**Hand-over after customer visit: water-cooled brushless AC servomotor**

The customer builds presses, machine axes and servo pumps. Their air-cooled motors no longer fit the space beside the frame, and fan dust is a nuisance. They want a compact water-cooled brushless servomotor with its own terminal box, for 2,000 machines a year.

**Performance**
- 160 Nm continuous at 2,000 rpm, 320 Nm peak, 3,000 rpm top speed, both directions.
- Supply: their 380 V class converter.
- Belt pull of 3 kN at the middle of the shaft end; 20,000 hours of front-bearing life at 2,000 rpm.

**Must fit**
- IEC FF215 flange: 180 mm pilot, four M12 bolts on a 215 mm circle, heads on the motor side. The motor hangs from this flange alone.
- Shaft end 42 k6 x 60 mm, 12 x 8 mm key, M12 centre thread.
- Water: two G1/4 female connections on one side, 6 l/min, up to 10 bar, glycol mix. The return may be 10 K warmer at most.
- Cables: power by an M50 gland to M8 lugs, overtemperature signal by M12, one closed M25 spare, 17-pin M17 connector for feedback. The converter reads an absolute sine-cosine encoder at 5 V.

**Limits**
- 620 mm long including the shaft end, 250 mm wide, 340 mm high including the terminal box.
- 75 kg. It is lifted into place by crane, shaft level.
- IP65: oil mist and hose water.

**Who makes it**
A motor builder with its own press and machine shops. Windings are put in by hand, so the wire must drop into the stator from the bore.

**Design reasoning**

**How much torque fits behind a 190 mm flange**

The rating is 160 Nm x 209 rad/s = 33.5 kW. The FF215 flange suggests a 190 mm square, and I keep the body inside it. The M12 heads sit behind the flange at 107.5 mm radius, so the body's corners must stay empty there.

From outside in, the diameter goes like this: 190 mm housing, 174 mm bore, a water jacket, a 160 mm stator and a 104 mm stator bore. With a 1 mm gap the magnets end at 102 mm. A 280 mm stack then needs an air-gap shear of 160 / (π x 0.102 x 0.28 x 0.051) = 35 kPa. That is high, and only water makes it possible. An easier 25 kPa would need a 392 mm stack and make the motor about 666 mm long, over the 620 mm limit. So I accept 35 kPa.

**Stator**

Eight poles at 2,000 rpm give 133 Hz. I use 36 slots: with eight poles the cogging repeats 72 times a turn, against 24 times with 24 slots, so each step is weaker. The slot mouth is 2.5 mm, which lets 1.0 mm wire drop in by hand. The winding is 36 coils of four turns, star-connected, for 60 A rated (about 2.65 Nm/A) and about 130 A peak. I estimate 320 V of back-EMF at 2,000 rpm, which leaves the converter some voltage in hand.

At 133 Hz sheet thickness matters, because eddy loss grows with its square. I take 560 sheets of 0.5 mm M400-50A; 0.35 mm would mean 800 sheets for a few hundred watts of iron loss at most. They are stamped in a progressive die and welded along six grooves in the back, then the stack is ground to 160.08 mm. PET liners and phenolic wedges close each slot.

**Rotor**

Gluing magnets to a plain core is the simple way, but every one then hangs on a bond that sees heat and torque reversals. I punch dovetails into the rotor sheets and slide in seven rows of eight magnets. At 3,000 rpm a 47 g magnet pulls outward with 0.047 x 0.0485 x 314² = 225 N, which the dovetail holds with 3 MPa on its flanks. A 0.3 mm glass bandage takes up the play and leaves 0.7 mm of running gap.

The rotor turns with the field, so its flux is nearly steady and 70 stamped plates of 4 mm DC01 will do. A tab in each plate engages a shaft keyway. Turned aluminium rings close both ends, and a KM10 nut clamps the stack.

**Getting the heat into the water**

I estimate 1.8 kW in the copper (3 x 60² x 0.165 ohm), 0.4 kW in the iron and the rest in bearings and seal: 2.3 kW. At 6 l/min the water warms by 2,300 / (0.1 x 4,180) = 5.5 K, or about 6 K with glycol in it.

Long passages in the housing's corners would be simple, but the mounting bolts need those corners. Instead, an aluminium sleeve carries a helical channel 20 mm wide and 4 mm deep, with a ring channel under each port. The water runs at 0.0001 / 0.00008 = 1.25 m/s. An EPDM O-ring seals beyond each port. The bore is undercut to 175.6 mm at the ports, so the rear ring (175.2 mm free) passes the threaded holes untouched.

The sleeve is turned from 6063 tube, anodised and shrunk into the housing; the stator is shrunk into the sleeve. Aluminium grows more than steel: 0.08 mm of grip on 160 mm is gone after 0.08 / (160 x 11.5e-6) = 43 K of common warming. So a 5 x 3 x 40 mm key backs up the stator. At 320 Nm it presses on the sleeve with 4 kN over 1.1 x 40 mm, or 91 MPa. A 6 mm pin locks the sleeve to the housing, pressing with 102 MPa.

**Housing and shields**

The housing has one section along 445 mm, so I extrude it in 6063-T6: a round tube with four flat pads, the corners left at 95 mm radius. An M12 hexagon head clears the tube by about 2 mm, but the pads beside it leave no room to swing a spanner. Cap screws, turned from behind with a hexagon key, suit the place better. T-slots in the pads take nuts for the terminal box and lifting lugs. The housing weighs about 6,900 mm² x 445 mm x 2.7 = 8.3 kg. In cast iron it would be 22 kg and the motor about 79 kg, over the limit.

The thinnest wall over the water is 5.6 mm, under a groove at a port. At 10 bar it sees 1 x 87.8 / 5.6 = 16 MPa. The sleeve, 1.7 mm thick under its keyway, sees 1 x 83 / 1.7 = 49 MPa; 6063-T6 yields at about 170 MPa.

Both end shields are gravity die cast in A356, which gives tubes, ribs and pockets with little machining. Spigot and bearing seat are turned in one chucking. The spigots are 175.99 to 176.03 mm in a 176 H7 bore, so the rotor sits at most 0.025 mm off centre at either joint. Eight M6 screws and a dowel hold each shield.

**Shaft and bearings**

The 3 kN pull acts 57.5 mm ahead of the front bearing's middle, and the bearings stand 391.5 mm apart. The front one carries 3,000 x 449 / 391.5 = 3.44 kN, plus about 0.1 kN of rotor. A 6209 (33 kN rating) would last roughly 7,000 hours. A 6309 (53 kN) has the same bore and gives (53 / 3.54)³ million turns, or 28,000 hours. It locates the rotor, clamped by a retainer ring. A 6208 at the rear floats against a 210 N wave spring, because housing and shaft grow differently.

The shaft is 42CrMo4, turned and ground. At the front circlip groove, 42.5 mm across, it sees 18 MPa bending from the belt and 21 MPa shear at 320 Nm; at the output keyway it is about 12 and 24 MPa. A notch factor of 4 lifts the keyway to √(48² + 3 x 96²) = 173 MPa; 42CrMo4 bears about 300 MPa in fatigue. The output key sees 15.2 kN over 3 x 38 mm, or 134 MPa.

**Encoder, terminals and cables**

The encoder's taper shaft is drawn into the motor shaft by one screw. It sits in a well in the rear shield, under a die-cast cover. Its torque arm is only 1 mm thick, so wedge lock washers secure the two M3 screws.

A terminal box behind the motor would add at least 112 mm and break the length limit, so it goes on top. Box and lid are die cast in A380, since both are thin shells full of bosses. The joint slopes 15 degrees to the rear: the front wall is tall enough for the M50 gland, while the low rear leaves the terminals open to a hand.

Three 10 mm² leads rise through a bush to M8 studs, and a fourth stud takes earth and is bonded to the housing. The encoder cable runs to the M17 connector. A PTC thermistor on the end winding goes to a small strip behind the M12 gland.

**Assembly and service**

The wound stator goes into the sleeve and the sleeve into the housing from the front. Then ports and slot nuts follow. The rotor is built on its shaft and bandaged; the retainer goes on before the front bearing, which shuts it in. The front flange is added, and the whole unit is guided into the stator against the magnets' pull. That pull can crush fingers between flange and housing, so a screw-fed rig must hold the unit and let it in. Rear shield, encoder, box and wiring follow. The encoder, terminals and front seal can be replaced without drawing the rotor.

**Check against the brief**

- 160 Nm at 2,000 rpm: to be tested, for torque and temperature. The estimated back-EMF at 60 A gives about that much.
- 320 Nm peak: the shaft and keys hold it (C45 yields above 300 MPa, the sleeve at 170 MPa); the magnetic side is to be tested. I expect it up to about 1,600 rpm.
- 3,000 rpm: to be tested. It needs field weakening. If the converter drops out there, back-EMF is about 480 V between lines, or 680 V peak; the customer must still say whether the converter survives it.
- Both directions: met, since keys and tabs bear either way.
- 380 V supply: to be tested; the estimated 320 V of back-EMF leaves 60 V in hand, but the winding's own drop is still to be worked out.
- Bearing life: met for fatigue, 28,000 hours against 20,000. The bearing is sealed for life, so its grease must last as long; that depends on its temperature and is to be tested.
- Flange, shaft, water and cable interfaces: met in nominal size, with M12 cap screws in the flange; the shaft end's k6 and the pilot's j6 must still be entered as tolerances.
- Hanging from the flange alone: met. At the joint between flange and housing the weight gives 65 x 9.81 x 0.205 = 131 Nm, and the belt's reaction at the rear bearing another 174 Nm. The most loaded M6 flange screws see 305,000 x 76 / 35,650 = 650 N each, against about 9 kN of preload.
- Water: about 6 K, or 7 K with six wires a turn (2,600 / (0.1 x 4,180) = 6.2 K before glycol), met on estimated losses against 10 K. 10 bar: met by calculation; each jacket is tested before the rotor goes in.
- Size: 554 x 222 x 304 mm over screw heads and connector, met against 620 x 250 x 340.
- Mass: 65 kg estimated, met if the first motor confirms it.
- Lifting: met with slings of 400 mm or more on one hook, or with a spreader beam. The eyes are 194 mm apart, so such slings lean by arcsin(97 / 400) = 14 degrees. Each lug takes 319 N upwards and 80 N inwards, which bends it with 80 x 38 / 156 = 19 MPa; S355 yields at 355 MPa. Slings that lean inwards by more than about 20 degrees strike the power gland. The lugs stand over the middle of the stack, near the centre of gravity; level hang to be tested.
- IP65: to be tested. Every outside joint has a seal, but the EPDM foam under box and lid swells in oil mist and must change to NBR.
- 2,000 a year: not shown; the trial in step 3 must also give the winding hours.
- Hand winding: the wire passes the slot mouth, but the loss figure assumes 5.5 mm² a turn. Eight conductors then fill 44 of 71 mm², or 62% bare copper. That is very tight by hand, and less copper means more heat. With enamel, seven wires a turn take 56 x 1.09² = 67 mm², or 94%; hands manage about 80%. The winding must drop to six wires (57 mm², or 80%), which raises the copper loss to 1.8 x 7/6 = 2.1 kW. That leaves no room to spare, so whether they all go in is to be tested.

Other weak spots: PET liners are good for about 130 °C, slightly below the thermistor's 135 °C trip, so the slots must run cooler than the end turns. A failed liner puts the live winding on the iron, so the liners must change to aramid laminate for 155 °C. The 4 mm rotor plates will see some eddy loss from slot ripple, to be worked out before release. The coolant ports have fewer than five turns of thread in the housing wall, so tightening torque must be controlled.

The model that follows has none of these changes yet. Next:

1. Enter the new liners, gaskets and tolerances in the model, and work out the winding's voltage drop and the rotor plates' eddy loss. This holds up release.
2. Build the rig before the first rotor goes in. The trial in step 3 needs it.
3. Wind a trial stator by hand with the thinner bundle, see whether it all goes in, note the hours it takes, and measure its heat at 160 Nm. This holds up release too.

design.py (build123d, millimetres) builds the pieces and their assembly, and ends with product, the parts list, where each made piece names the folder of its shop programs. Its other words: bodies: what moves as one, the first standing still; joins: how the copies of a body hold; joints: a tree, each at 0 in the pose drawn; flexible: thin and springy; cables: drawn only; order: each copy with the way it comes from, and how far; show: about six seconds of the product at work; stands: false if it is held, hung or bolted down; mounted: what a wall, door or bench holds; in_place: wound, tied or threaded where it sits; yearly: how many are made in a year; spec: the ratings, loads, sizes and flows of such a product; drives: what moves each axis; tools: tool points with their payload; tolerances: datums, sizes and fits that matter, by piece. Part 1 of 2:

FILE: design.py
"""Water-cooled brushless AC servomotor: 8 poles, 36 slots, 160 N m at 2000 rpm."""
from math import copysign, cos, radians, sin, sqrt, tan

from build123d import *


# Names that end in _X are distances behind the mounting face. Round pieces are built along their own z.
WIDTH = 190
HALF = WIDTH / 2
LEAD_IN = 0.5

# Front flange, IEC 60072 FF215
FLANGE_T, FLANGE_CORNER_D, FLANGE_DRAFT = 25, 246, 1.5
PILOT_D, PILOT_H, PILOT_TOP_ID, PILOT_ROOT_ID = 180, 4, 166, 160
MOUNT_CIRCLE, MOUNT_HOLE = 215, 14.5  # for M12 bolts, ISO 273 coarse
POCKETS, POCKET_ID, POCKET_OD, POCKET_DEPTH, POCKET_RIB, POCKET_DRAFT = 20, 90, 130, 10, 3, 3
EDGE_HOLE_X, EDGE_HOLE_DEPTH = 12, 8
TIE_U, TIE_V, TIE_CBORE, TIE_SINK, TIE_THREAD = 76, 56, 12, 7.5, 20
TIE_POINTS = [(a * u, b * v) for u, v in ((TIE_U, TIE_V), (TIE_V, TIE_U)) for a in (1, -1) for b in (1, -1)]
DOWEL_AT, DOWEL_D, DOWEL_L, DOWEL_SEAT, DOWEL_FIT, DOWEL_SLIP = (17, -90.5), 3, 12, 7, 2.98, 3.2
SPIGOT_BORE, SPIGOT_D, SPIGOT_ID, SPIGOT_L = 176, 175.99, 162, 8
SPIGOT_BAND = [0, 0.04]  # a transition fit in the H7 bore, which centres the rotor in the stator
SPIGOT_GROOVE_D, SPIGOT_GROOVE_AT, SPIGOT_GROOVE_W = 172.8, 3, 2.5
HUB_D, FLANGE_WEB, CAST_DRAFT = 132, 14, 3
SEAL_D, SEAL_W, SEAL_BACK_D = 55, 7, 49
RELIEF_D, RELIEF_X = 80, 11

# Bearings as bore, outside, width: 6309 locates, 6208 floats
FRONT_BEARING, FRONT_BEARING_X = (45, 100, 25), 15
REAR_BEARING, REAR_BEARING_X = (40, 80, 18), 410
RETAINER_X = FRONT_BEARING_X + FRONT_BEARING[2]
RETAINER_ID, RETAINER_OD, RETAINER_T = 88, 134, 6
RETAINER_SCREWS, RETAINER_CIRCLE, RETAINER_SINK, RETAINER_SPOT, BONDED_SEAL_T = 5, 118, 6, 10, 1
HUB_X = RETAINER_X - 0.2  # the hub stops short, so that the retainer clamps the outer ring
SPRING_X, SPRING_ROOM = REAR_BEARING_X + REAR_BEARING[2], 3
CLIP_T, CLIP_GROOVE_W, FRONT_CLIP_D, REAR_CLIP_D = 1.75, 1.85, 42.5, 37.5  # DIN 471

# Extruded housing
HOUSING_L, PAD_HALF = 445, 62
REAR_X = FLANGE_T + HOUSING_L
GROOVES = [(22.5, 2.5, 4), (28, 2.5, 1.2), (34, 5.5, 8), (43, 2.5, 1.2)]  # from the pad's middle, width, depth
SLOT_V, SLOT_NECK = 52, 6.6
SLOT_LIP, SLOT_W, SLOT_H, SLOT_NUT = 3.5, 10.6, 7.5, (20, 10, 6)
HOUSING_BORE = 174
LEAD_HOLE_X, LEAD_HOLE_D = 436, 32

# Water jacket; the ports take G1/4 fittings with ISO 1179 stud ends
PORTS = [(87, 5), (362, -2.5)]  # behind the face, above the axis
G14, G38, PIPE_PITCH = 13.16, 16.66, 1.337
PORT_D, PORT_H, PORT_AF, PORT_FLAT_H = 23, 13.5, 19, 9
PORT_STUB, PORT_RELIEF_D, PORT_RELIEF_W, PORT_BORE, PORT_WASHER = 8, 14.6, 2, 7, 1.5
PORT_THREAD, PORT_CORE_D, PORT_SOCKET = 12, 11.8, 14
UNDERCUT_D, UNDERCUT_W, UNDERCUT_RAMP = 175.6, 17, 20  # lets the jacket O-ring pass clear of the port holes
SLEEVE_X, SLEEVE_L, SLEEVE_D, SLEEVE_ID, COLLAR_D, COLLAR_L = 60, 333, 174.08, 159.1, 175.8, 5
CHANNEL_D, CHANNEL_LEAD, CHANNEL_RIB, RING_CHANNEL = 166, 25, 5, 14
JACKET_RING_X, JACKET_GROOVE_D, JACKET_GROOVE_W = (72, 377), 169.2, 4
PIN_X, PIN_D, PIN_L, PIN_FIT, PIN_SLIP = 386, 6, 14, 5.98, 6.5  # locks the sleeve, on the dry side of its O-ring

# Stator
STACK_X, STACK_L = 85, 280
STATOR_SHEET_T = 0.5  # EN 10106 M400-50A
STATOR_SHEET_COUNT = round(STACK_L / STATOR_SHEET_T)
STATOR_SEAT, STATOR_D, STATOR_BORE = 160, 160.08, 104
SLOTS, SLOT_MOUTH, WEDGE_R, WEDGE_T, WEDGE_W = 36, 2.5, 53, 1.5, 4
COIL_R, COIL_TOP_R, COIL_W, COIL_TOP_W, COIL_CORNER = WEDGE_R + WEDGE_T, 71, 4.3, 7.2, 1.5
FIRST_SLOT = 180 / SLOTS
WELD_GROOVES, WELD_GROOVE_R = 6, 2
STATOR_KEY_W, STATOR_KEY_H, STATOR_KEY_L, STATOR_KEY_R = 5, 3, 40, 78.1  # carries the torque when heat slackens the shrink fit
SLEEVE_KEYWAY_W, SLEEVE_KEYWAY_R = 5.2, 81.3
LINER_T, LINER_CUFF, LINER_PLAY = 0.5, 3, 0.12
END_TURN_L, END_TURN_GAP, END_TURN_ID, END_TURN_OD = 35, 4, 109, 150

# Rotor
ROTOR_SHEET_T = 4
ROTOR_SHEET_COUNT = round(STACK_L / ROTOR_SHEET_T)
POLES, MAGNET_ROWS, MAGNET_R, MAGNET_SEAT, MAGNET_W, DOVETAIL, MAGNET_PLAY = 8, 7, 51, 45, 32, 20, 0.1
MAGNET_PITCH = STACK_L / MAGNET_ROWS
MAGNET_L = MAGNET_PITCH - MAGNET_PLAY  # the lock nut clamps the sheets only
BANDAGE_T = 0.3  # wound on at 50 N a mm of width, it presses the magnets on their seats
CORE_D, CORE_BORE, CORE_HOLE, CORE_HOLE_CIRCLE = 100, 55, 9, 72
TAB_W, TAB_R, CORE_KEYWAY_W, CORE_KEYWAY_R = 9.9, 25.3, 10, 25.1
RING_D, RING_T, RING_RIM_T, RING_HUB_D = 103, 8, 6, 72  # the rims shut the bandage in, and guard it on its way through the stator
NUT_X, NUT_THREAD, NUT_PITCH, NUT_D, NUT_T = STACK_X + STACK_L + RING_T, 50, 1.5, 70, 11  # DIN 981 KM10

# Shaft: end 42 k6 with a DIN 332 M12 centre hole
END_D, END_L, END_CHAMFER = 42, 60, 1.5
CENTRE_THREAD, CENTRE_DEPTH, CENTRE_SINK = 12, 28, 17
KEY_W, KEY_H, KEY_L, KEY_DEPTH, KEY_ANGLE = 12, 8, 50, 5, -25  # DIN 6885 A, on the far side
SEAT_FIT, KEY_FIT, SHOULDER_D, SHOULDER_L, STOP_D, CORE_SEAT_D, NECK_D = 0.02, 0.02, 54, 12, 62, 55.05, 47
THREAD_X, THREAD_END_X, THREAD_RELIEF_D, THREAD_RELIEF_W, SHAFT_END_X = NUT_X + 1, 387, 47.6, 3, 433
TAPER_D, TAPER_L, TAPER, TAPER_THREAD_DEPTH = 9.25, 15, 1 / 10, 26  # encoder cone

# Rear shield, from the housing's end
SHIELD_T, SHIELD_EDGE_R, SHIELD_PAD_W, EAR_D, EAR_T = 16, 5, 56, 12, 6
SHIELD_WEB, TUBE_D, TUBE_L, TUBE_DRAFT, SHIELD_RIB, SHIELD_RIB_L = 8, 96, 65, 2, 6, 30
REAR_SEAT_D, WELL_X, WELL_D, WELL_MOUTH_D, WELL_HOLE = 80.02, 437, 83, 87, 46
ENCODER_CABLE_X, ENCODER_CABLE_D, ENCODER_CABLE_HOLE, GROMMET_GRIP = 446, 6, 14, 8
COVER_X = REAR_X + SHIELD_T
COVER_W, COVER_R, COVER_T, COVER_CIRCLE, COVER_BOSS, COVER_THREAD = 102, 20, 3.5, 110, 10, 10
COVER_SPIGOT_D, COVER_SPIGOT_L, COVER_SEAL_D, COVER_SEAL_DEPTH = 86.4, 4, 93, 1.5
ENCODER_D, ENCODER_L, ENCODER_GAP, ENCODER_SHAFT_D, ENCODER_SCREW_X = 56, 30, 3, 12, 460
ARM_SPAN, ARM_T, ARM_WASHER_D, ARM_WASHER_T = 64, 1, 7, 1.8

# Terminal box and lid, from the middle of the box's underside
BOX_X, BOX_L, BOX_W, BOX_H, BOX_CORNER = 367, 246, 186, 112, 20
JOINT_H, JOINT_SLOPE, RIM_H, RIM_STEP, BOX_DRAFT, BOX_FOOT = 57, 15, 9, 3, 1, 5
BOX_WALL, BOX_FLOOR, LID_WALL = 3.5, 4, 3
LID_BEVEL_W, LID_BEVEL_H, NOTCH_U, NOTCH_V, NOTCH_R = 5, 9, 95, 66, 6
LID_SCREWS = [(a * 105, b * 76) for a in (1, -1) for b in (1, -1)]
LID_SEAT, LID_CBORE, LID_THREAD, LID_BOSS = 5.5, 10, 14, 15
POST_CORE_D, POST_CORE_SHORT, POST_CORE_INSET = 10.5, 20, 1  # the screw posts are cored from below
ENTRY_H, GLAND_Y, GLAND_HOLE, GLAND_SEAT, PLUG_Y, PLUG_THREAD, PLUG_SEAT = 43, 37, 50.5, 64, -37, 25, 35
FRONT_SEAT, INNER_SEAT, SIDE_SEAT = -121.4, -116.4, -92.2
FRONT_PAD_W, SIDE_PAD_U, SIDE_PAD_W, PAD_FOOT, PAD_R = 138, -50, 94, 9, 30
SMALL_GLAND_AT, SMALL_GLAND_THREAD, SMALL_GLAND_SEAT, ENTRY_PITCH = (-66, 51), 12, 21, 1.5
SOCKET_AT, SOCKET_HOLE, SOCKET_SEAT, SOCKET_SEAT_R, SOCKET_SCREW_PITCH, SOCKET_FLANGE_T, SOCKET_NECK = (-24, 48), 12, 22, 3.5, 15.5, 2, 8
SOCKET_TAIL, SOCKET_THREAD = 7, 3.7  # the screw holes are blind
BOX_SCREWS = [(a * 80, b * SLOT_V) for a in (1, -1) for b in (1, -1)]
BOX_SCREW_BOSS = (15, 7)  # across, high
GASKET_T, GASKET_GAP, BOX_STOP_D, LID_STOP_D = 3, 2, 16, 9  # cast stops at the screws set the foam's squeeze to a third
BOX_GASKET, BOX_GASKET_HOLE = (90, 45), 33
BOX_Z = WIDTH + GASKET_GAP
LID_LIFT = GASKET_GAP / cos(radians(JOINT_SLOPE))

# Terminals
BOARD_U, BOARD_SIZE, BOARD_SCREW_V, BOARD_BOSS, STUD_PITCH, STUD_L = -30, (34, 116, 14), 52, (12, 16), 28, 22
STUDS = [-STUD_PITCH, 0, STUD_PITCH]
EARTH_AT, EARTH_BOSS, EARTH_THREAD, EARTH_STUD_L = (-78, 0), (16, 22), 12, 35
STRIP_AT, STRIP_SIZE, STRIP_BOSS = (-72, -30), (20, 16, 13), (7, 14)
P_CLIP_AT, P_CLIP_BOSS, P_CLIP_REACH, P_CLIP_T = (38, -56), (10, 23), 10, 1.2
CABLE_LUG_T, CABLE_LUG_L, CABLE_LUG_D = 1.5, 26, 8
BOND_X, BOND_WINDOW, BOND_WASHER_T, BOND_BARREL_AT, BARREL_L = 398, 34, 0.7, (9, 4), 14  # earth bond across the box gasket
M8_NUT_H, M8_WASHER_T = 6.8, 0.8

# Lifting lugs, from the line of their screws, and labels
LUG_X, LUG_T, LUG_W, LUG_TOP_W, LUG_FOOT, LUG_H, LUG_EYE, LUG_EYE_H, LUG_SCREW_PITCH = 226, 4, 60, 22, 8, 64, 17, 48, 47
LABEL_T, RATING_LABEL, RATING_LABEL_X, TOP_LABEL, TOP_LABEL_X = 0.2, (56, 38), 428, (10, 10), 45

CLEARANCE = {2: 2.4, 3: 3.4, 4: 4.5, 5: 5.5, 6: 6.6}
CAP_HEADS = {3: (5.5, 2.5), 4: (7, 3), 5: (8.5, 4), 6: (10, 5)}  # ISO 4762: head, key
ON_BASE = (Align.CENTER, Align.CENTER, Align.MIN)
HANGING = (Align.CENTER, Align.CENTER, Align.MAX)
FLIP = Rot(180, 0, 0)


def lean(height, angle):
    return height * tan(radians(angle))


def on_circle(diameter, count, start):
    angles = [radians(start + 360 * k / count) for k in range(count)]
    return [(diameter / 2 * cos(a), diameter / 2 * sin(a)) for a in angles]


RETAINER_POINTS = on_circle(RETAINER_CIRCLE, RETAINER_SCREWS, 90)
MOUNT_POINTS = on_circle(MOUNT_CIRCLE, 4, 45)
COVER_POINTS = on_circle(COVER_CIRCLE, 4, 45)
ARM_POINTS = on_circle(ARM_SPAN, 2, 0)
SOCKET_POINTS = on_circle(SOCKET_SCREW_PITCH * sqrt(2), 4, 45)


def half_section(points):
    """A sketch to revolve about z, from (diameter, z) corners; a third number rounds the corner."""
    with BuildSketch(Plane.XZ) as section:
        Polygon(*[(p[0] / 2, p[1]) for p in points], align=None)
        for d, z, radius in (p for p in points if len(p) == 3):
            fillet(section.vertices().sort_by_distance((d / 2, z, 0))[0], radius)
    return section.sketch


def hexagon(across_flats, z=0):
    with BuildSketch(Plane.XY.offset(z)) as sketch:
        RegularPolygon(across_flats / 2, 6, major_radius=False)
    return sketch.sketch


def drilled(d, depth):
    """The room of a blind hole with its drill point, down from z = 0."""
    with BuildPart() as hole:
        revolve(half_section([(0, 0), (d, 0), (d, -depth), (0, -depth - lean(d / 2, 31))]), Axis.Z)
    return hole.part


def spigot_profile(face, way):
    """A shield's spigot with its O-ring groove, from the joint face outward."""
    groove_end = SPIGOT_GROOVE_AT + SPIGOT_GROOVE_W
    steps = [(SPIGOT_D, 0), (SPIGOT_D, SPIGOT_GROOVE_AT), (SPIGOT_GROOVE_D, SPIGOT_GROOVE_AT), (SPIGOT_GROOVE_D, groove_end),
             (SPIGOT_D, groove_end), (SPIGOT_D, SPIGOT_L - LEAD_IN), (SPIGOT_D - 2 * LEAD_IN, SPIGOT_L)]
    return [(d, face + way * z) for d, z in steps]


# ---------------------------------------------------------------- housing and water jacket

COLLAR_SEAT = SLEEVE_X + COLLAR_L - FLANGE_T
REAR_COUNTERBORE = SPIGOT_L + 2


def mouth_profile(depth):
    """A counterbore of the housing, with a lead-in for the O-ring."""
    return [(SPIGOT_BORE + 1.2, 0), (SPIGOT_BORE, 1.5), (SPIGOT_BORE, depth), (HOUSING_BORE + 0.6, depth), (HOUSING_BORE, depth + 0.8)]


def undercut_profile(x, bore=HOUSING_BORE):
    """The undercut of the housing's bore at a port, with a ramp at each end."""
    start, end = x - FLANGE_T - UNDERCUT_W / 2, x - FLANGE_T + UNDERCUT_W / 2
    ramp = (UNDERCUT_D - bore) / 2 / tan(radians(UNDERCUT_RAMP))
    return [(bore, start - ramp), (UNDERCUT_D, start), (UNDERCUT_D, end), (bore, end + ramp)]


def housing_section():
    """A tube with four ribbed pads; the corners are free for the mounting bolts."""
    root = sqrt(HALF ** 2 - PAD_HALF ** 2)
    with BuildSketch() as eighth:
        with BuildLine():
            Polyline((HALF / sqrt(2), HALF / sqrt(2)), (0, 0), (HALF, 0), (HALF, PAD_HALF), (root, PAD_HALF))
            RadiusArc((HALF / sqrt(2), HALF / sqrt(2)), (root, PAD_HALF), HALF)
        make_face()
        for start, width, depth in GROOVES:
            with Locations((HALF, start + width / 2)):
                Rectangle(2 * depth, width, mode=Mode.SUBTRACT)
        with Locations((HALF, SLOT_V)):
            Rectangle(2 * SLOT_LIP, SLOT_NECK, mode=Mode.SUBTRACT)
        with Locations((HALF - SLOT_LIP - SLOT_H / 2, SLOT_V)):
            Rectangle(SLOT_H, SLOT_W, mode=Mode.SUBTRACT)
        fillet(eighth.vertices().filter_by_position(Axis.Y, 1, PAD_HALF + 1), 0.5)
        mirror(about=Plane.XZ)
    with BuildSketch() as section:
        with PolarLocations(0, 4):
            add(eighth.sketch)
    return section.sketch


def make_housing():
    with BuildPart() as housing:
        extrude(housing_section(), HOUSING_L)
        rear_mouth = [(d, HOUSING_L - z) for d, z in reversed(mouth_profile(REAR_COUNTERBORE))]
        undercuts = [corner for x, _ in PORTS for corner in undercut_profile(x)]
        revolve(half_section([(0, 0), *mouth_profile(COLLAR_SEAT), *undercuts, *rear_mouth, (0, HOUSING_L)]), Axis.Z, mode=Mode.SUBTRACT)
        with Locations((0, 0, 0), (0, 0, HOUSING_L)):
            with Locations(*TIE_POINTS):
                Cylinder(6 / 2, 2 * TIE_THREAD, mode=Mode.SUBTRACT)
        with Locations(Pos(*DOWEL_AT) * FLIP, Pos(*DOWEL_AT, HOUSING_L)):
            add(drilled(DOWEL_FIT, DOWEL_SEAT), mode=Mode.SUBTRACT)
        with Locations(*[Plane((-HALF, rise, x - FLANGE_T), z_dir=(-1, 0, 0)) for x, rise in PORTS]):
            Hole(G38 / 2, 12)
        with Locations(Plane((0, HALF, LEAD_HOLE_X - FLANGE_T), z_dir=(0, 1, 0))):
            Hole(LEAD_HOLE_D / 2, 12)
        with Locations(Plane((0, HALF, BOND_X - FLANGE_T), z_dir=(0, 1, 0))):
            Hole(6 / 2, 12)
        with Locations(Plane((0, HALF, PIN_X - FLANGE_T), z_dir=(0, 1, 0))):
            Hole(PIN_FIT / 2, 12)
    return housing.part


CHANNEL_START = PORTS[0][0] - RING_CHANNEL / 2 - SLEEVE_X
CHANNEL_END = PORTS[1][0] + RING_CHANNEL / 2 - SLEEVE_X
STATOR_STOP = STACK_X + STACK_L - SLEEVE_X


def make_cooling_sleeve():
    """Carries the stator; the water runs round it in a helix between two ring channels"""
    grooves = [(x - SLEEVE_X - JACKET_GROOVE_W / 2, x - SLEEVE_X + JACKET_GROOVE_W / 2, JACKET_GROOVE_D) for x in JACKET_RING_X]
    outside = [(COLLAR_D, 0), (COLLAR_D, COLLAR_L), (SLEEVE_D, COLLAR_L)]
    for start, end, floor in (grooves[0], (CHANNEL_START, CHANNEL_END, CHANNEL_D), grooves[1]):
        outside += [(SLEEVE_D, start), (floor, start), (floor, end), (SLEEVE_D, end)]
    outside += [(SLEEVE_D, SLEEVE_L - 2), (SLEEVE_D - 1.5, SLEEVE_L)]
    inside = [(SLEEVE_ID, SLEEVE_L), (SLEEVE_ID, STATOR_STOP), (STATOR_SEAT, STATOR_STOP), (STATOR_SEAT, 2), (STATOR_SEAT + 1.5, 0)]
    rib_start, rib_end = CHANNEL_START + RING_CHANNEL, CHANNEL_END - RING_CHANNEL
    with BuildPart() as turn:
        with BuildLine():
            Helix(CHANNEL_LEAD, CHANNEL_LEAD, CHANNEL_D / 2)
        sweep(half_section([(CHANNEL_D - 2, 0), (SLEEVE_D + 2, 0), (SLEEVE_D + 2, CHANNEL_RIB), (CHANNEL_D - 2, CHANNEL_RIB)]), is_frenet=True)
    with BuildPart() as sleeve:
        with Locations(*[Location((0, 0, k * CHANNEL_LEAD), (0, 0, 90)) for k in range(int(rib_start // CHANNEL_LEAD), int(rib_end // CHANNEL_LEAD) + 1)]):
            add(turn.part)
        with Locations((0, 0, rib_start)):
            Cylinder(SLEEVE_D / 2, rib_end - rib_start, align=ON_BASE, mode=Mode.INTERSECT)
        revolve(half_section(outside + inside), Axis.Z)
        Box(SLEEVE_KEYWAY_R, SLEEVE_KEYWAY_W, SLEEVE_L, align=(Align.MIN, Align.CENTER, Align.MIN), mode=Mode.SUBTRACT)
        with Locations(Plane((0, HALF, PIN_X - SLEEVE_X), z_dir=(0, 1, 0))):
            add(drilled(PIN_SLIP, PIN_L), mode=Mode.SUBTRACT)
    return sleeve.part


def make_coolant_port():
    with BuildPart() as port:
        revolve(half_section([(PORT_BORE, -PORT_STUB), (G38 - 2, -PORT_STUB), (G38, 1 - PORT_STUB), (G38, -PORT_RELIEF_W), (PORT_RELIEF_D, -PORT_RELIEF_W),
                              (PORT_RELIEF_D, 0), (PORT_D, 0), (PORT_D, PORT_H - 1), (PORT_D - 2, PORT_H), (G14, PORT_H),
                              (G14, PORT_H - PORT_THREAD), (PORT_CORE_D, PORT_H - PORT_THREAD), (PORT_CORE_D, PORT_H - PORT_SOCKET),
                              (PORT_BORE, PORT_H - PORT_SOCKET)]), Axis.Z)
        with Locations((0, 0, PORT_H)), GridLocations(PORT_AF + PORT_D, 0, 2, 1):
            Box(PORT_D, PORT_D, PORT_FLAT_H, align=HANGING, mode=Mode.SUBTRACT)
    return port.part


def lug_outline():
    with BuildSketch() as outline:
        Polygon((-LUG_W / 2, -LUG_FOOT), (LUG_W / 2, -LUG_FOOT), (LUG_W / 2, LUG_FOOT), (LUG_TOP_W / 2, LUG_H),
                (-LUG_TOP_W / 2, LUG_H), (-LUG_W / 2, LUG_FOOT), align=None)
        fillet(outline.vertices(), 3)
    return outline.sketch


def make_lifting_lug():
    with BuildPart() as lug:
        extrude(lug_outline(), LUG_T)
        with Locations((0, LUG_EYE_H)):
            Hole(LUG_EYE / 2)
        with GridLocations(LUG_SCREW_PITCH, 0, 2, 1):
            Hole(CLEARANCE[6] / 2)
    return lug.part


def make_slot_nut():
    with BuildPart() as nut:
        Box(*SLOT_NUT, align=HANGING)
        Hole(6 / 2)
    return nut.part


def make_label(size):
    with BuildPart() as label:
        with BuildSketch():
            RectangleRounded(*size, 1)
        extrude(amount=LABEL_T)
    return label.part


def make_rating_label():
    return make_label(RATING_LABEL)


def make_top_label():
    return make_label(TOP_LABEL)


# ---------------------------------------------------------------- end shields

def flange_outline(z):
    inset = lean(FLANGE_T - z, FLANGE_DRAFT)
    with BuildSketch(Plane.XY.offset(z)) as outline:
        Rectangle(WIDTH - 2 * inset, WIDTH - 2 * inset)
        Circle(FLANGE_CORNER_D / 2 - inset, mode=Mode.INTERSECT)
    return outline.sketch


def pocket_outline(z):
    """One pocket between two radial ribs, about the y axis."""
    inset, half_angle = lean(z, POCKET_DRAFT), 180 / POCKETS
    apex = (POCKET_RIB / 2 + inset) / sin(radians(half_angle))
    with BuildSketch(Plane.XY.offset(z)) as outline:
        Polygon((0, apex), (lean(HALF, half_angle), apex + HALF), (-lean(HALF, half_angle), apex + HALF), align=None)
        Circle(POCKET_OD / 2 - inset, mode=Mode.INTERSECT)
        Circle(POCKET_ID / 2 + inset, mode=Mode.SUBTRACT)
        fillet(outline.vertices(), 1.5)
    return outline.sketch


def flange_pockets():
    """Every fourth pocket is shallow and seats a retainer screw."""
    with BuildPart() as pockets:
        for k in range(POCKETS // RETAINER_SCREWS):
            pocket = loft([pocket_outline(-1), pocket_outline(POCKET_DEPTH if k else RETAINER_SINK)], mode=Mode.PRIVATE).solid()
            pocket = pocket.fillet(1, pocket.edges().group_by(Axis.Z)[-1])
            with PolarLocations(0, RETAINER_SCREWS, start_angle=k * 360 / POCKETS):
                add(pocket)
    return pockets.part


FLANGE_RECESS = [(SPIGOT_ID, FLANGE_T + SPIGOT_L), (SPIGOT_ID - 2 * lean(FLANGE_T + SPIGOT_L - FLANGE_WEB, CAST_DRAFT), FLANGE_WEB, 4),
                 (HUB_D + 2 * lean(HUB_X - FLANGE_WEB, CAST_DRAFT), FLANGE_WEB, 4), (HUB_D, HUB_X)]
BEARING_SEAT = [(FRONT_BEARING[1] + 2, HUB_X), (FRONT_BEARING[1], HUB_X - 1), (FRONT_BEARING[1], FRONT_BEARING_X),
                (RELIEF_D + 6, FRONT_BEARING_X), (RELIEF_D, RELIEF_X), (SEAL_BACK_D, RELIEF_X), (SEAL_BACK_D, SEAL_W)]
SEAL_SEAT = [(SEAL_D, SEAL_W), (SEAL_D, LEAD_IN), (SEAL_D + 2 * LEAD_IN, 0)]
PILOT = [(PILOT_ROOT_ID, 0), (PILOT_TOP_ID, -PILOT_H), (PILOT_D - 2 * LEAD_IN, -PILOT_H), (PILOT_D, LEAD_IN - PILOT_H), (PILOT_D, 0)]


def make_front_flange():
    with BuildPart() as flange:
        loft([flange_outline(0), flange_outline(FLANGE_T)])
        Hole(PILOT_TOP_ID / 2)
        revolve(half_section([*PILOT, *spigot_profile(FLANGE_T, 1), *FLANGE_RECESS, *BEARING_SEAT, *SEAL_SEAT]), Axis.Z)
        add(flange_pockets(), mode=Mode.SUBTRACT)
        with Locations(*MOUNT_POINTS):
            Hole(MOUNT_HOLE / 2)
        with Locations(*TIE_POINTS):
            Hole(CLEARANCE[6] / 2)
            Cylinder(TIE_CBORE / 2, 2 * TIE_SINK, mode=Mode.SUBTRACT)
        with Locations(*RETAINER_POINTS):
            Hole(CLEARANCE[5] / 2)
            Cylinder(RETAINER_SPOT / 2, RETAINER_SINK + BONDED_SEAL_T, align=ON_BASE, mode=Mode.SUBTRACT)
        with Locations((*DOWEL_AT, FLANGE_T)):
            add(drilled(DOWEL_SLIP, DOWEL_SEAT), mode=Mode.SUBTRACT)
        with Locations((0, 0, EDGE_HOLE_X)), PolarLocations(HALF, 4):
            Cylinder(6 / 2, 2 * EDGE_HOLE_DEPTH, rotation=(0, 90, 0), mode=Mode.SUBTRACT)
    return flange.part


def make_bearing_retainer():
    with BuildPart() as retainer:
        Cylinder(RETAINER_OD / 2, RETAINER_T, align=ON_BASE)
        Hole(RETAINER_ID / 2)
        with Locations(*RETAINER_POINTS):
            Hole(5 / 2)
    return retainer.part


WEB_Z, WELL_Z, SPRING_SEAT_Z = SHIELD_T - SHIELD_WEB, WELL_X - REAR_X, SPRING_X + SPRING_ROOM - REAR_X
SHIELD_RIM_D = WIDTH - 1
SHIELD_RECESS = [(SPIGOT_ID, -SPIGOT_L), (SPIGOT_ID - 2 * lean(SPIGOT_L + WEB_Z, CAST_DRAFT), WEB_Z, 3),
                 (TUBE_D + 2 * lean(TUBE_L + WEB_Z, TUBE_DRAFT), WEB_Z, 3), (TUBE_D, -TUBE_L)]
REAR_SEAT = [(REAR_SEAT_D + 2, -TUBE_L), (REAR_SEAT_D, 1 - TUBE_L), (REAR_SEAT_D, SPRING_SEAT_Z), (WELL_HOLE, SPRING_SEAT_Z), (WELL_HOLE, WELL_Z)]
WELL = [(WELL_D, WELL_Z), (WELL_MOUTH_D, SHIELD_T - 6), (WELL_MOUTH_D, SHIELD_T - COVER_SEAL_DEPTH),
        (COVER_SEAL_D, SHIELD_T - COVER_SEAL_DEPTH), (COVER_SEAL_D, SHIELD_T)]
SHIELD_RIM = [(SHIELD_RIM_D - 2 * lean(SHIELD_T, CAST_DRAFT), SHIELD_T, SHIELD_EDGE_R), (SHIELD_RIM_D, 0)]


def shield_features(stock=0):
    """Pads and screw ears round the rim, ribs and cover bosses inside."""
    rib_slope = [(TUBE_D / 2 - 2, WEB_Z + 1), (TUBE_D / 2 - 2, -SHIELD_RIB_L), (SPIGOT_ID / 2 + 1, -2), (SPIGOT_ID / 2 + 1, WEB_Z + 1)]
    with BuildPart() as rib:
        with BuildSketch(Plane.XY.offset(WEB_Z + 1)):
            Rectangle(WIDTH, SHIELD_RIB)
        extrude(amount=-(WEB_Z + 1 + SHIELD_RIB_L), taper=TUBE_DRAFT)
        with BuildSketch(Plane.XZ):
            Polygon(*rib_slope, align=None)
        extrude(amount=SHIELD_RIB, both=True, mode=Mode.INTERSECT)
        with Locations((COVER_CIRCLE / 2, 0, WEB_Z + 1)):
            Cone(COVER_BOSS / 2, COVER_BOSS / 2 + lean(COVER_THREAD + 1, CAST_DRAFT), COVER_THREAD + 1, align=HANGING)
    with BuildPart() as features:
        with BuildSketch(Plane.XY.offset(-stock)):
            with PolarLocations(HALF - 5, 4):
                Rectangle(10, SHIELD_PAD_W)
        extrude(amount=SHIELD_T + stock, taper=FLANGE_DRAFT)
        with Locations(*[(u, v, EAR_T) for u, v in TIE_POINTS]):
            Cone(EAR_D / 2, EAR_D / 2 - lean(EAR_T, CAST_DRAFT), EAR_T + stock, align=HANGING)
        with PolarLocations(0, 4, start_angle=45):
            add(rib.part)
    return features.part


def make_rear_shield():
    with BuildPart() as shield:
        revolve(half_section([*spigot_profile(0, -1), *SHIELD_RECESS, *REAR_SEAT, *WELL, *SHIELD_RIM]), Axis.Z)
        add(shield_features())
        with Locations(*[(u, v, EAR_T) for u, v in TIE_POINTS]):
            Cylinder(TIE_CBORE / 2, SHIELD_T, align=ON_BASE, mode=Mode.SUBTRACT)
            Hole(CLEARANCE[6] / 2)
        with Locations(*[(u, v, SHIELD_T) for u, v in COVER_POINTS]):
            Hole(4 / 2, COVER_THREAD)
        with Locations(*ARM_POINTS):
            Hole(3 / 2)
        with Locations(Pos(*DOWEL_AT) * FLIP):
            add(drilled(DOWEL_SLIP, DOWEL_SEAT), mode=Mode.SUBTRACT)
        with Locations(Plane((0, TUBE_D / 2, ENCODER_CABLE_X - REAR_X), z_dir=(0, 1, 0))):
            Hole(ENCODER_CABLE_HOLE / 2, 12)
    return shield.part


def cover_casting():
    inside = COVER_SPIGOT_D - 6
    with BuildPart() as cover:
        with BuildSketch():
            RectangleRounded(COVER_W, COVER_W, COVER_R)
        extrude(amount=COVER_T, taper=CAST_DRAFT)
        fillet(cover.edges().group_by(Axis.Z)[-1], 1.5)
        revolve(half_section([(inside - 2, 0), (inside, -1), (inside + 0.6, -COVER_SPIGOT_L), (COVER_SPIGOT_D - 0.6, -COVER_SPIGOT_L, 0.8),
                              (COVER_SPIGOT_D, 0)]), Axis.Z)
    return cover.part


def make_sensor_cover():
    with BuildPart() as cover:
        add(cover_casting())
        with Locations(*COVER_POINTS):
            Hole(CLEARANCE[4] / 2)
    return cover.part


# ---------------------------------------------------------------- stator

def coil_section(inset=0):
    """The room of one slot behind its wedge, about the x axis."""
    low, high = COIL_W / 2 - inset, COIL_TOP_W / 2 - inset
    with BuildSketch() as section:
        Polygon((COIL_R, -low), (COIL_TOP_R - inset, -high), (COIL_TOP_R - inset, high), (COIL_R, low), align=None)
        fillet(section.vertices().group_by(Axis.X)[-1], COIL_CORNER - inset)
    return section.sketch


def slot_section():
    with BuildSketch() as section:
        add(coil_section())
        with Locations((WEDGE_R + WEDGE_T / 2, 0)):
            Rectangle(WEDGE_T, COIL_W)
        with Locations((STATOR_BORE / 2, 0)):
            Rectangle(3, SLOT_MOUTH)
    return section.sketch


def stator_outline(stock=0):
    with BuildSketch() as outline:
        Circle((STATOR_D + stock) / 2)
        with PolarLocations(STATOR_D / 2 + 0.5, WELD_GROOVES, start_angle=180 / WELD_GROOVES):
            Circle(WELD_GROOVE_R, mode=Mode.SUBTRACT)
        with Locations((STATOR_KEY_R, 0)):
            Rectangle(STATOR_KEY_H, STATOR_KEY_W + 2 * KEY_FIT, align=(Align.MIN, Align.CENTER), mode=Mode.SUBTRACT)
    return outline.sketch


def make_stator_lamination():
    slot = slot_section()
    with BuildPart() as lamination:
        with BuildSketch():
            add(stator_outline())
            Circle(STATOR_BORE / 2, mode=Mode.SUBTRACT)
            with PolarLocations(0, SLOTS, start_angle=FIRST_SLOT):
                add(slot, mode=Mode.SUBTRACT)
        extrude(amount=STATOR_SHEET_T)
    return lamination.part


def make_stator_key():
    with BuildPart() as key:
        Box(STATOR_KEY_H, STATOR_KEY_W, STATOR_KEY_L, align=(Align.MIN, Align.CENTER, Align.MAX))
    return key.part


def liner_section():
    with BuildSketch() as section:
        add(coil_section(LINER_PLAY))
        add(coil_section(LINER_PLAY + LINER_T), mode=Mode.SUBTRACT)
    return section.sketch


def make_slot_liner():
    with BuildPart() as liner:
        extrude(liner_section(), STACK_L + 2 * LINER_CUFF)
    return liner.part


def make_slot_wedge():
    with BuildPart() as wedge:
        Box(WEDGE_T, WEDGE_W, STACK_L + 2 * LINER_CUFF, align=ON_BASE)
    return wedge.part


def make_winding():
    """36 coils of 4 turns in two layers, star-connected, drawn as their impregnated bundle"""
    coil = coil_section(LINER_PLAY + LINER_T)
    with BuildPart() as winding:
        with BuildSketch(Plane.XY.offset(-END_TURN_GAP)):
            with PolarLocations(0, SLOTS, start_angle=FIRST_SLOT):
                add(coil)
        extrude(amount=STACK_L + 2 * END_TURN_GAP)
        for face, way in ((0, -1), (STACK_L, 1)):
            near, far = face + way * END_TURN_GAP, face + way * END_TURN_L
            revolve(half_section([(END_TURN_ID - 0.1, near), (END_TURN_OD, near, 3), (END_TURN_OD, far, 7), (END_TURN_ID + 3, far, 7)]), Axis.Z)
    return winding.part


def make_thermistor():
    with BuildPart() as bead:
        Box(10, 4, 3, align=ON_BASE)
        fillet(bead.edges().filter_by(Axis.Z), 1.5)
    return bead.part


# ---------------------------------------------------------------- rotor

FRONT_SEAT_D, REAR_JOURNAL_D = FRONT_BEARING[0] + SEAT_FIT, REAR_BEARING[0] + SEAT_FIT
STOP_X, CORE_END_X = STACK_X - RING_T, THREAD_X - THREAD_RELIEF_W
SHAFT_FRONT = [(END_D - 2 * END_CHAMFER, -END_L), (END_D, END_CHAMFER - END_L), (END_D, -1), (FRONT_SEAT_D - 1, -1), (FRONT_SEAT_D, 0),
               (FRONT_SEAT_D, RETAINER_X), (SHOULDER_D, RETAINER_X), (SHOULDER_D, RETAINER_X + SHOULDER_L), (STOP_D, RETAINER_X + SHOULDER_L + 4)]
SHAFT_REAR = [(STOP_D, STOP_X), (CORE_SEAT_D, STOP_X), (CORE_SEAT_D, CORE_END_X - 1), (CORE_SEAT_D - 1, CORE_END_X), (NUT_THREAD, CORE_END_X),
              (NUT_THREAD, THREAD_END_X - 1.5), (NECK_D, THREAD_END_X), (NECK_D, REAR_BEARING_X), (REAR_JOURNAL_D, REAR_BEARING_X),
              (REAR_JOURNAL_D, SHAFT_END_X - 1), (REAR_JOURNAL_D - 1, SHAFT_END_X)]
SHAFT_GROOVES = [(FRONT_CLIP_D, FRONT_BEARING_X - CLIP_GROOVE_W, FRONT_BEARING_X), (THREAD_RELIEF_D, CORE_END_X, THREAD_X),
                 (REAR_CLIP_D, SPRING_X, SPRING_X + CLIP_GROOVE_W)]


def make_shaft():
    sink = (CENTRE_SINK - CENTRE_THREAD) / 2 / tan(radians(30))
    centre = [(0, CENTRE_DEPTH - END_L), (CENTRE_THREAD, CENTRE_DEPTH - END_L), (CENTRE_THREAD, sink - END_L), (CENTRE_SINK, -END_L)]
    cone = [(TAPER_D, SHAFT_END_X), (TAPER_D - TAPER * TAPER_L, SHAFT_END_X - TAPER_L), (5, SHAFT_END_X - TAPER_L),
            (5, SHAFT_END_X - TAPER_THREAD_DEPTH), (0, SHAFT_END_X - TAPER_THREAD_DEPTH)]
    with BuildPart() as shaft:
        revolve(half_section(centre + SHAFT_FRONT + SHAFT_REAR + cone), Axis.Z)
        for floor, start, end in SHAFT_GROOVES:
            revolve(half_section([(floor, start), (STOP_D, start), (STOP_D, end), (floor, end)]), Axis.Z, mode=Mode.SUBTRACT)
        with BuildSketch(Plane.YZ.offset(END_D / 2 - KEY_DEPTH)):
            with Locations((0, -END_L / 2)):
                SlotOverall(KEY_L, KEY_W - KEY_FIT, rotation=90)
        extrude(amount=KEY_H, mode=Mode.SUBTRACT)
        with BuildSketch(Plane.YZ.offset(CORE_KEYWAY_R)):
            with Locations((0, (STACK_X + CORE_END_X) / 2)):
                SlotCenterToCenter(CORE_END_X - STACK_X, CORE_KEYWAY_W, rotation=90)
        extrude(amount=KEY_H, mode=Mode.SUBTRACT)
    return shaft.part


def dovetail_section(play=0):
    height = MAGNET_R - MAGNET_SEAT + 1
    foot = MAGNET_W / 2 - play
    with BuildSketch() as section:
        Polygon((MAGNET_SEAT, -foot), (MAGNET_SEAT + height, lean(height, DOVETAIL) - foot),
                (MAGNET_SEAT + height, foot - lean(height, DOVETAIL)), (MAGNET_SEAT, foot), align=None)
    return section.sketch


def core_bore_section():
    with BuildSketch() as section:
        Circle(CORE_BORE / 2)
        with Locations((TAB_R, 0)):
            Rectangle(TAB_W, TAB_W, align=(Align.MIN, Align.CENTER), mode=Mode.SUBTRACT)
    return section.sketch


def make_rotor_lamination():
    seat = dovetail_section()
    with BuildPart() as lamination:
        with BuildSketch():
            Circle(CORE_D / 2)
            add(core_bore_section(), mode=Mode.SUBTRACT)
            with PolarLocations(0, POLES):
                add(seat, mode=Mode.SUBTRACT)
            with PolarLocations(CORE_HOLE_CIRCLE / 2, POLES):
                Circle(CORE_HOLE / 2, mode=Mode.SUBTRACT)
        extrude(amount=ROTOR_SHEET_T)
    return lamination.part


def make_magnet():
    with BuildPart() as magnet:
        with BuildSketch():
            add(dovetail_section(MAGNET_PLAY))
            Circle(MAGNET_R, mode=Mode.INTERSECT)
        extrude(amount=MAGNET_L)
    return magnet.part


def make_rotor_bandage():
    with BuildPart() as bandage:
        Cylinder(MAGNET_R + BANDAGE_T, STACK_L, align=ON_BASE)
        Hole(MAGNET_R)
    return bandage.part


def make_balance_ring():
    with BuildPart() as ring:
        revolve(half_section([(CORE_BORE, 0), (RING_D, 0), (RING_D, RING_RIM_T), (RING_HUB_D, RING_T), (CORE_BORE, RING_T)]), Axis.Z)
        chamfer(ring.edges().filter_by(GeomType.CIRCLE).group_by(SortBy.RADIUS)[0], LEAD_IN)
    return ring.part


# ---------------------------------------------------------------- terminal box

def joint_height(u):
    return JOINT_H - lean(u, JOINT_SLOPE)


def joint_plane(lift=0):
    return Plane((0, 0, JOINT_H + lift), x_dir=(1, 0, -lean(1, JOINT_SLOPE)), z_dir=(lean(1, JOINT_SLOPE), 0, 1))


def box_outline(plane, inset, notch=None):
    """The box's plan, inset from the rim, on a level or sloping plane; notch: inset of the four screw notches."""
    u, v = BOX_L / 2 - inset, BOX_W / 2 - inset
    corner = BOX_CORNER - inset * (2 - sqrt(2))
    if notch is None:
        quarter = [(u, v - corner, 4), (u - corner, v, 4)]
    else:
        quarter = [(u, NOTCH_V - notch, 2), (NOTCH_U - notch, NOTCH_V - notch, NOTCH_R + notch), (NOTCH_U - notch, v, 2)]
    half = quarter + [(-a, b, r) for a, b, r in reversed(quarter)]
    corners = [(a / plane.x_dir.X, b, r) for a, b, r in half + [(-a, -b, r) for a, b, r in half]]
    with BuildSketch(plane) as outline:
        Polygon(*[(a, b) for a, b, r in corners], align=None)
        for a, b, r in corners:
            fillet(outline.vertices().sort_by_distance((a, b, 0))[0], r)
    return outline.sketch


def box_level(z, inset=0):
    """The box's wall at height z."""
    return box_outline(Plane.XY.offset(z), RIM_STEP + inset + lean(joint_height(-BOX_L / 2) - z, BOX_DRAFT))


def lid_level(z, inset=0, bevel=0):
    """The lid's wall at height z."""
    draft = lean(z - joint_height(BOX_L / 2), BOX_DRAFT)
    return box_outline(Plane.XY.offset(z), RIM_STEP + inset + draft + bevel, inset + draft - 1)


FRONT_WALL = Plane((FRONT_SEAT, 0, ENTRY_H), x_dir=(0, 1, 0), z_dir=(-1, 0, 0))
SIDE_WALL = Plane((0, SIDE_SEAT, 0), x_dir=(1, 0, 0), z_dir=(0, -1, 0))
BOARD_SCREWS = [(BOARD_U, side * BOARD_SCREW_V) for side in (1, -1)]
FLOOR_THREADS = [(BOARD_SCREWS, BOARD_BOSS, 5, 10), ([EARTH_AT], EARTH_BOSS, 8, EARTH_THREAD + 1), ([STRIP_AT], STRIP_BOSS, 3, 9),
                 ([P_CLIP_AT], P_CLIP_BOSS, 5, 16)]


def gland_pad(plane, middle, width):
    """A U-shaped pad on a wall, flush with the rim."""
    flare = lean(BOX_H, CAST_DRAFT)
    with BuildSketch(plane) as pad:
        with Locations((middle, PAD_FOOT)):
            Polygon((-width / 2, 0), (width / 2, 0), (width / 2 + flare, BOX_H), (-width / 2 - flare, BOX_H), align=None)
        fillet(pad.vertices().group_by(Axis.Y)[0], PAD_R)
    return pad.sketch


def box_casting(stock=0):
    top = joint_height(-BOX_L / 2) + 2
    with BuildPart() as rim:
        with BuildSketch(joint_plane(-RIM_H)):
            Rectangle(2 * BOX_L, 2 * BOX_W)
        extrude(amount=2 * RIM_H)
        extrude(gland_pad(Plane.YZ, 0, FRONT_PAD_W), -BOX_L)
        extrude(gland_pad(Plane.XZ, SIDE_PAD_U, SIDE_PAD_W), BOX_W, both=True)
        loft([box_outline(joint_plane(-top), lean(top, BOX_DRAFT)), box_outline(joint_plane(1), 0)], mode=Mode.INTERSECT)
    with BuildPart() as room:
        loft([box_level(BOX_FLOOR, BOX_WALL + 3), box_level(BOX_FLOOR + 3, BOX_WALL), box_level(top, BOX_WALL)], ruled=True)
        for u, v in LID_SCREWS:
            with BuildSketch(Plane.XY.offset(joint_height(u) + 6)):
                SlotCenterPoint((u + copysign(5, u), v + copysign(5, v)), (u, v), LID_BOSS)
            extrude(amount=-(joint_height(u) + 6), taper=-BOX_DRAFT, mode=Mode.SUBTRACT)
        for points, (across, high), *_ in [*FLOOR_THREADS, (BOX_SCREWS, BOX_SCREW_BOSS)]:
            with Locations(*points):
                Cone(across / 2 + lean(high, CAST_DRAFT), across / 2, high, align=ON_BASE, mode=Mode.SUBTRACT)
    with BuildPart() as box:
        loft([box_level(0, BOX_FOOT), box_level(BOX_FOOT), box_level(top)], ruled=True)
        add(rim.part)
        split(bisect_by=joint_plane(stock), keep=Keep.BOTTOM)
        add(room.part, mode=Mode.SUBTRACT)
        with Locations(*BOX_SCREWS):
            Cone(BOX_STOP_D / 2, BOX_STOP_D / 2 + lean(GASKET_GAP, CAST_DRAFT), GASKET_GAP, align=HANGING)
        for u, v in LID_SCREWS:
            depth = joint_height(u) - POST_CORE_SHORT
            with Locations((u - copysign(POST_CORE_INSET, u), v - copysign(POST_CORE_INSET, v))):
                Cone(POST_CORE_D / 2, POST_CORE_D / 2 - lean(depth, BOX_DRAFT), depth, align=ON_BASE, mode=Mode.SUBTRACT)
    return box.part


def make_terminal_box():
    with BuildPart() as box:
        add(box_casting())
        with Locations(*BOX_SCREWS):
            Hole(CLEARANCE[6] / 2)
        with Locations((LEAD_HOLE_X - BOX_X, 0)):
            Hole(LEAD_HOLE_D / 2)
        with Locations((BOND_X - BOX_X, 0)):
            Hole(BOND_WINDOW / 2)
        for points, (_, high), thread, depth in FLOOR_THREADS:
            with Locations(*[(u, v, high) for u, v in points]):
                Hole(thread / 2, depth)
        with Locations(*[(u, v, joint_height(u)) for u, v in LID_SCREWS]):
            Hole(5 / 2, LID_THREAD)
        for wall, at, seat, hole in ((FRONT_WALL, (GLAND_Y, 0), GLAND_SEAT, GLAND_HOLE), (FRONT_WALL, (PLUG_Y, 0), PLUG_SEAT, PLUG_THREAD),
                                     (SIDE_WALL, SMALL_GLAND_AT, SMALL_GLAND_SEAT, SMALL_GLAND_THREAD)):
            with Locations(wall.location * Pos(*at)):
                Cylinder(seat / 2, RIM_STEP, align=ON_BASE, mode=Mode.SUBTRACT)
                Hole(hole / 2, 9)
        with Locations(Plane((INNER_SEAT, GLAND_Y, ENTRY_H), z_dir=(1, 0, 0))):
            Cylinder(GLAND_SEAT / 2, RIM_STEP, align=ON_BASE, mode=Mode.SUBTRACT)
        with BuildSketch(SIDE_WALL):
            with Locations(SOCKET_AT):
                RectangleRounded(SOCKET_SEAT, SOCKET_SEAT, SOCKET_SEAT_R)
        extrude(amount=RIM_STEP, mode=Mode.SUBTRACT)
        with Locations(SIDE_WALL.location * Pos(*SOCKET_AT)):
            Hole(SOCKET_HOLE / 2, 9)
            with Locations(*SOCKET_POINTS):
                Hole(2 / 2, SOCKET_THREAD)
    return box.part


def lid_casting():
    low, shoulder = joint_height(BOX_L / 2), BOX_H - LID_BEVEL_H
    with BuildPart() as lid:
        loft([lid_level(low), lid_level(shoulder), lid_level(BOX_H, bevel=LID_BEVEL_W)], ruled=True)
        loft([box_outline(joint_plane(), 0), box_outline(joint_plane(LID_LIFT + RIM_H), lean(RIM_H, CAST_DRAFT))])
        split(bisect_by=joint_plane(LID_LIFT), keep=Keep.TOP)
        with Locations(*[(u, v, joint_height(u)) for u, v in LID_SCREWS]):
            Cone(LID_STOP_D / 2 - lean(RIM_H / 2, CAST_DRAFT), LID_STOP_D / 2 + lean(RIM_H / 2, CAST_DRAFT), RIM_H)
        split(bisect_by=joint_plane(), keep=Keep.TOP)
        loft([lid_level(low, LID_WALL), lid_level(shoulder - 1, LID_WALL), lid_level(BOX_H - LID_WALL, LID_WALL, LID_BEVEL_W - 1)],
             ruled=True, mode=Mode.SUBTRACT)
    return lid.part


LID_SEATS = [(u, v, joint_height(u) + LID_LIFT + LID_SEAT) for u, v in LID_SCREWS]


def make_lid():
    with BuildPart() as lid:
        add(lid_casting())
        with Locations(*LID_SEATS):
            Cylinder(LID_CBORE / 2, RIM_H, align=ON_BASE, mode=Mode.SUBTRACT)
            Hole(CLEARANCE[5] / 2)
    return lid.part


def make_lid_gasket():
    slope = joint_plane()
    with BuildPart() as gasket:
        with BuildSketch():
            add(slope.to_local_coords(box_outline(slope, 0.3)))
            add(slope.to_local_coords(box_outline(slope, RIM_STEP + LID_WALL, 0)), mode=Mode.SUBTRACT)
            with Locations(*[(u / slope.x_dir.X, v) for u, v in LID_SCREWS]):
                Circle(LID_STOP_D / 2 + 0.8, mode=Mode.SUBTRACT)
        extrude(amount=GASKET_T)
    return gasket.part


def make_box_gasket():
    with BuildPart() as gasket:
        with BuildSketch():
            with Locations(((LEAD_HOLE_X + BOND_X) / 2 - BOX_X, 0)):
                RectangleRounded(*BOX_GASKET, 8)
        extrude(amount=GASKET_T)
        with Locations((LEAD_HOLE_X - BOX_X, 0), (BOND_X - BOX_X, 0)):
            Hole(BOX_GASKET_HOLE / 2)
    return gasket.part

# ---------------------------------------------------------------- bought parts, to their catalogue sizes

def make_cap_screw(d, length):
    head, key = CAP_HEADS[d]
    with BuildPart() as screw:
        revolve(half_section([(0, -length), (0.8 * d, -length), (d, 0.1 * d - length), (d, 0), (head, 0), (head, 0.9 * d), (0.9 * head, d), (0, d)]), Axis.Z)
        extrude(hexagon(key, d), -0.55 * d, mode=Mode.SUBTRACT)
    return screw.part


def make_socket_screw():
    with BuildPart() as screw:
        revolve(half_section([(0, -5), (2, -5), (2, 0), (4, 0), (4, 0.7), (2.4, 1.6), (0, 1.6)]), Axis.Z)
        with Locations((0, 0, 1.6)), PolarLocations(0, 2, angular_range=180):
            Box(2, 0.5, 1, align=HANGING, mode=Mode.SUBTRACT)
    return screw.part


def make_nut(thread, across_flats, height):
    with BuildPart() as nut:
        extrude(hexagon(across_flats), height)
        Hole(thread / 2)
    return nut.part


def make_washer(bore, outside, thickness):
    with BuildPart() as washer:
        Cylinder(outside / 2, thickness, align=ON_BASE)
        Hole(bore / 2)
    return washer.part


def make_pin(d, length, align=ON_BASE):
    with BuildPart() as pin:
        Cylinder(d / 2, length, align=align)
        chamfer(pin.edges().filter_by(GeomType.CIRCLE), 0.4)
    return pin.part


def make_o_ring(bore, cord):
    with BuildPart() as ring:
        Torus((bore + cord) / 2, cord / 2)
    return ring.part


def make_bearing_ring(size, outer):
    """The outer ring is drawn with its seals and its balls."""
    bore, outside, width = size
    land, seal, ball = bore + 0.3 * (outside - bore), outside - 0.25 * (outside - bore), 0.3 * (outside - bore)
    with BuildPart() as ring:
        if outer:
            revolve(half_section([(land + 0.1, 0.5), (seal, 0.5), (seal, 0), (outside, 0, 1.1), (outside, width, 1.1),
                                  (seal, width), (seal, width - 0.5), (land + 0.1, width - 0.5)]), Axis.Z)
        else:
            revolve(half_section([(bore, 0, 1.1), (land, 0), (land, width), (bore, width, 1.1)]), Axis.Z)
        with Locations((0, 0, width / 2)):
            Torus((bore + outside) / 4, ball / 2 - 0.02 * outer, mode=Mode.ADD if outer else Mode.SUBTRACT)
    return ring.part


def make_circlip(groove):
    with BuildPart() as clip:
        with BuildSketch():
            with Locations((-1, 0)):
                Circle(groove / 2 + 3.5)
            with Locations((groove / 2 + 2.5, 0)):
                RectangleRounded(7, 16, 2)
                Rectangle(12, 3, mode=Mode.SUBTRACT)
                with GridLocations(0, 9, 1, 2):
                    Circle(1.25, mode=Mode.SUBTRACT)
            Circle(groove / 2, mode=Mode.SUBTRACT)
        extrude(amount=CLIP_T)
    return clip.part


def make_wave_spring():
    """Four waves, 5.5 high when free; it presses on the rear bearing's outer ring with 210 N."""
    waves, steps, strip, mean_d, width, preload = 4, 12, 0.8, 74.5, 4.5, 0.15
    sections = []
    for k in range(steps + 1):
        z = SPRING_ROOM / 2 - (SPRING_ROOM / 2 + preload - strip / 2) * cos(radians(360 * k / steps))
        corners = [(mean_d + a * width, z + b * strip / 2) for a, b in ((-1, -1), (1, -1), (1, 1), (-1, 1))]
        sections.append(half_section(corners).rotate(Axis.Z, 360 / waves * k / steps))
    with BuildPart() as spring:
        wave = loft(sections, ruled=True, mode=Mode.PRIVATE)
        with PolarLocations(0, waves):
            add(wave)
    return spring.part


def make_shaft_seal():
    lip = FRONT_BEARING[0] - 0.5
    with BuildPart() as seal:
        revolve(half_section([(lip + 1.5, 0), (SEAL_D + 0.25, 0), (SEAL_D + 0.25, SEAL_W), (SEAL_D - 3, SEAL_W), (SEAL_D - 3, 2),
                              (lip + 4, 2), (lip + 4, SEAL_W - 1), (lip + 1.5, SEAL_W - 1), (lip, SEAL_W - 2), (lip + 1.5, 2)]), Axis.Z)
    return seal.part


def make_key():
    with BuildPart() as key:
        with BuildSketch(Plane.YZ):
            SlotOverall(KEY_L, KEY_W, rotation=90)
        extrude(amount=KEY_H)
    return key.part


def make_lock_nut():
    with BuildPart() as nut:
        revolve(half_section([(NUT_THREAD, 0), (NUT_D - 9, 0), (NUT_D, 2.5), (NUT_D, NUT_T), (NUT_THREAD, NUT_T)]), Axis.Z)
        with PolarLocations(NUT_D / 2, 4):
            Box(5, 6, NUT_T, align=ON_BASE, mode=Mode.SUBTRACT)
    return nut.part


def make_encoder_body():
    with BuildPart() as body:
        with BuildSketch():
            SlotCenterToCenter(ARM_SPAN, 9)
            Circle(15)
        extrude(amount=ARM_T)
        Cylinder(15, ENCODER_GAP, align=ON_BASE)
        with Locations((0, 0, ENCODER_GAP)):
            Cylinder(ENCODER_D / 2, ENCODER_L, align=ON_BASE)
        chamfer(body.edges().sort_by(Axis.Z)[-1], 2)
        Hole(ENCODER_SHAFT_D / 2 + 0.05)
        with Locations(*ARM_POINTS):
            Hole(CLEARANCE[3] / 2)
        with Locations((0, ENCODER_D / 2, ENCODER_CABLE_X - WELL_X)):  # keyed socket
            Box(12, 6, 8)
    return body.part


def make_encoder_shaft():
    cone, seat, end = TAPER_L - 1, ENCODER_SCREW_X - SHAFT_END_X, WELL_X + ENCODER_GAP + ENCODER_L - SHAFT_END_X
    with BuildPart() as shaft:
        revolve(half_section([(5.3, -cone), (TAPER_D - TAPER * cone, -cone), (TAPER_D + TAPER * 2, 2), (ENCODER_SHAFT_D, 2),
                              (ENCODER_SHAFT_D, end), (9, end), (9, seat), (5.3, seat)]), Axis.Z)
    return shaft.part


def make_power_gland():
    with BuildPart() as gland:
        revolve(half_section([(42, -12), (50, -12), (50, 7), (52, 7), (52, 25), (50, 25), (50, 27), (52, 27), (52, 38, 6), (44, 43),
                              (39, 43), (39, 30), (35, 28), (35, 14), (42, 12)]), Axis.Z)
        for start, height in ((0, 4.5), (7, 15)):
            with BuildSketch(Plane.XY.offset(start)):
                RegularPolygon(54 / 2, 6, major_radius=False)
                Circle(60 / 2, mode=Mode.INTERSECT)
                Circle(48 / 2, mode=Mode.SUBTRACT)
            extrude(amount=height)
    return gland.part


def make_small_gland():
    with BuildPart() as gland:
        revolve(half_section([(0, -6), (SMALL_GLAND_THREAD, -6), (SMALL_GLAND_THREAD, 0), (14, 0), (14, 5), (15.5, 5), (15.5, 15, 2.5), (0, 15)]), Axis.Z)
        extrude(hexagon(16), 3)
        extrude(hexagon(16, 5), 6.5)
        Hole(7.5 / 2)
    return gland.part


def make_blanking_plug():
    with BuildPart() as plug:
        revolve(half_section([(0, -1), (19, -1), (19, -8), (PLUG_THREAD, -8), (PLUG_THREAD, 0), (32, 0), (32, 3.5, 1.2), (0, 3.5)]), Axis.Z)
        with Locations((0, 0, 3.5)):
            Box(12, 2, 1.5, align=HANGING, mode=Mode.SUBTRACT)
    return plug.part
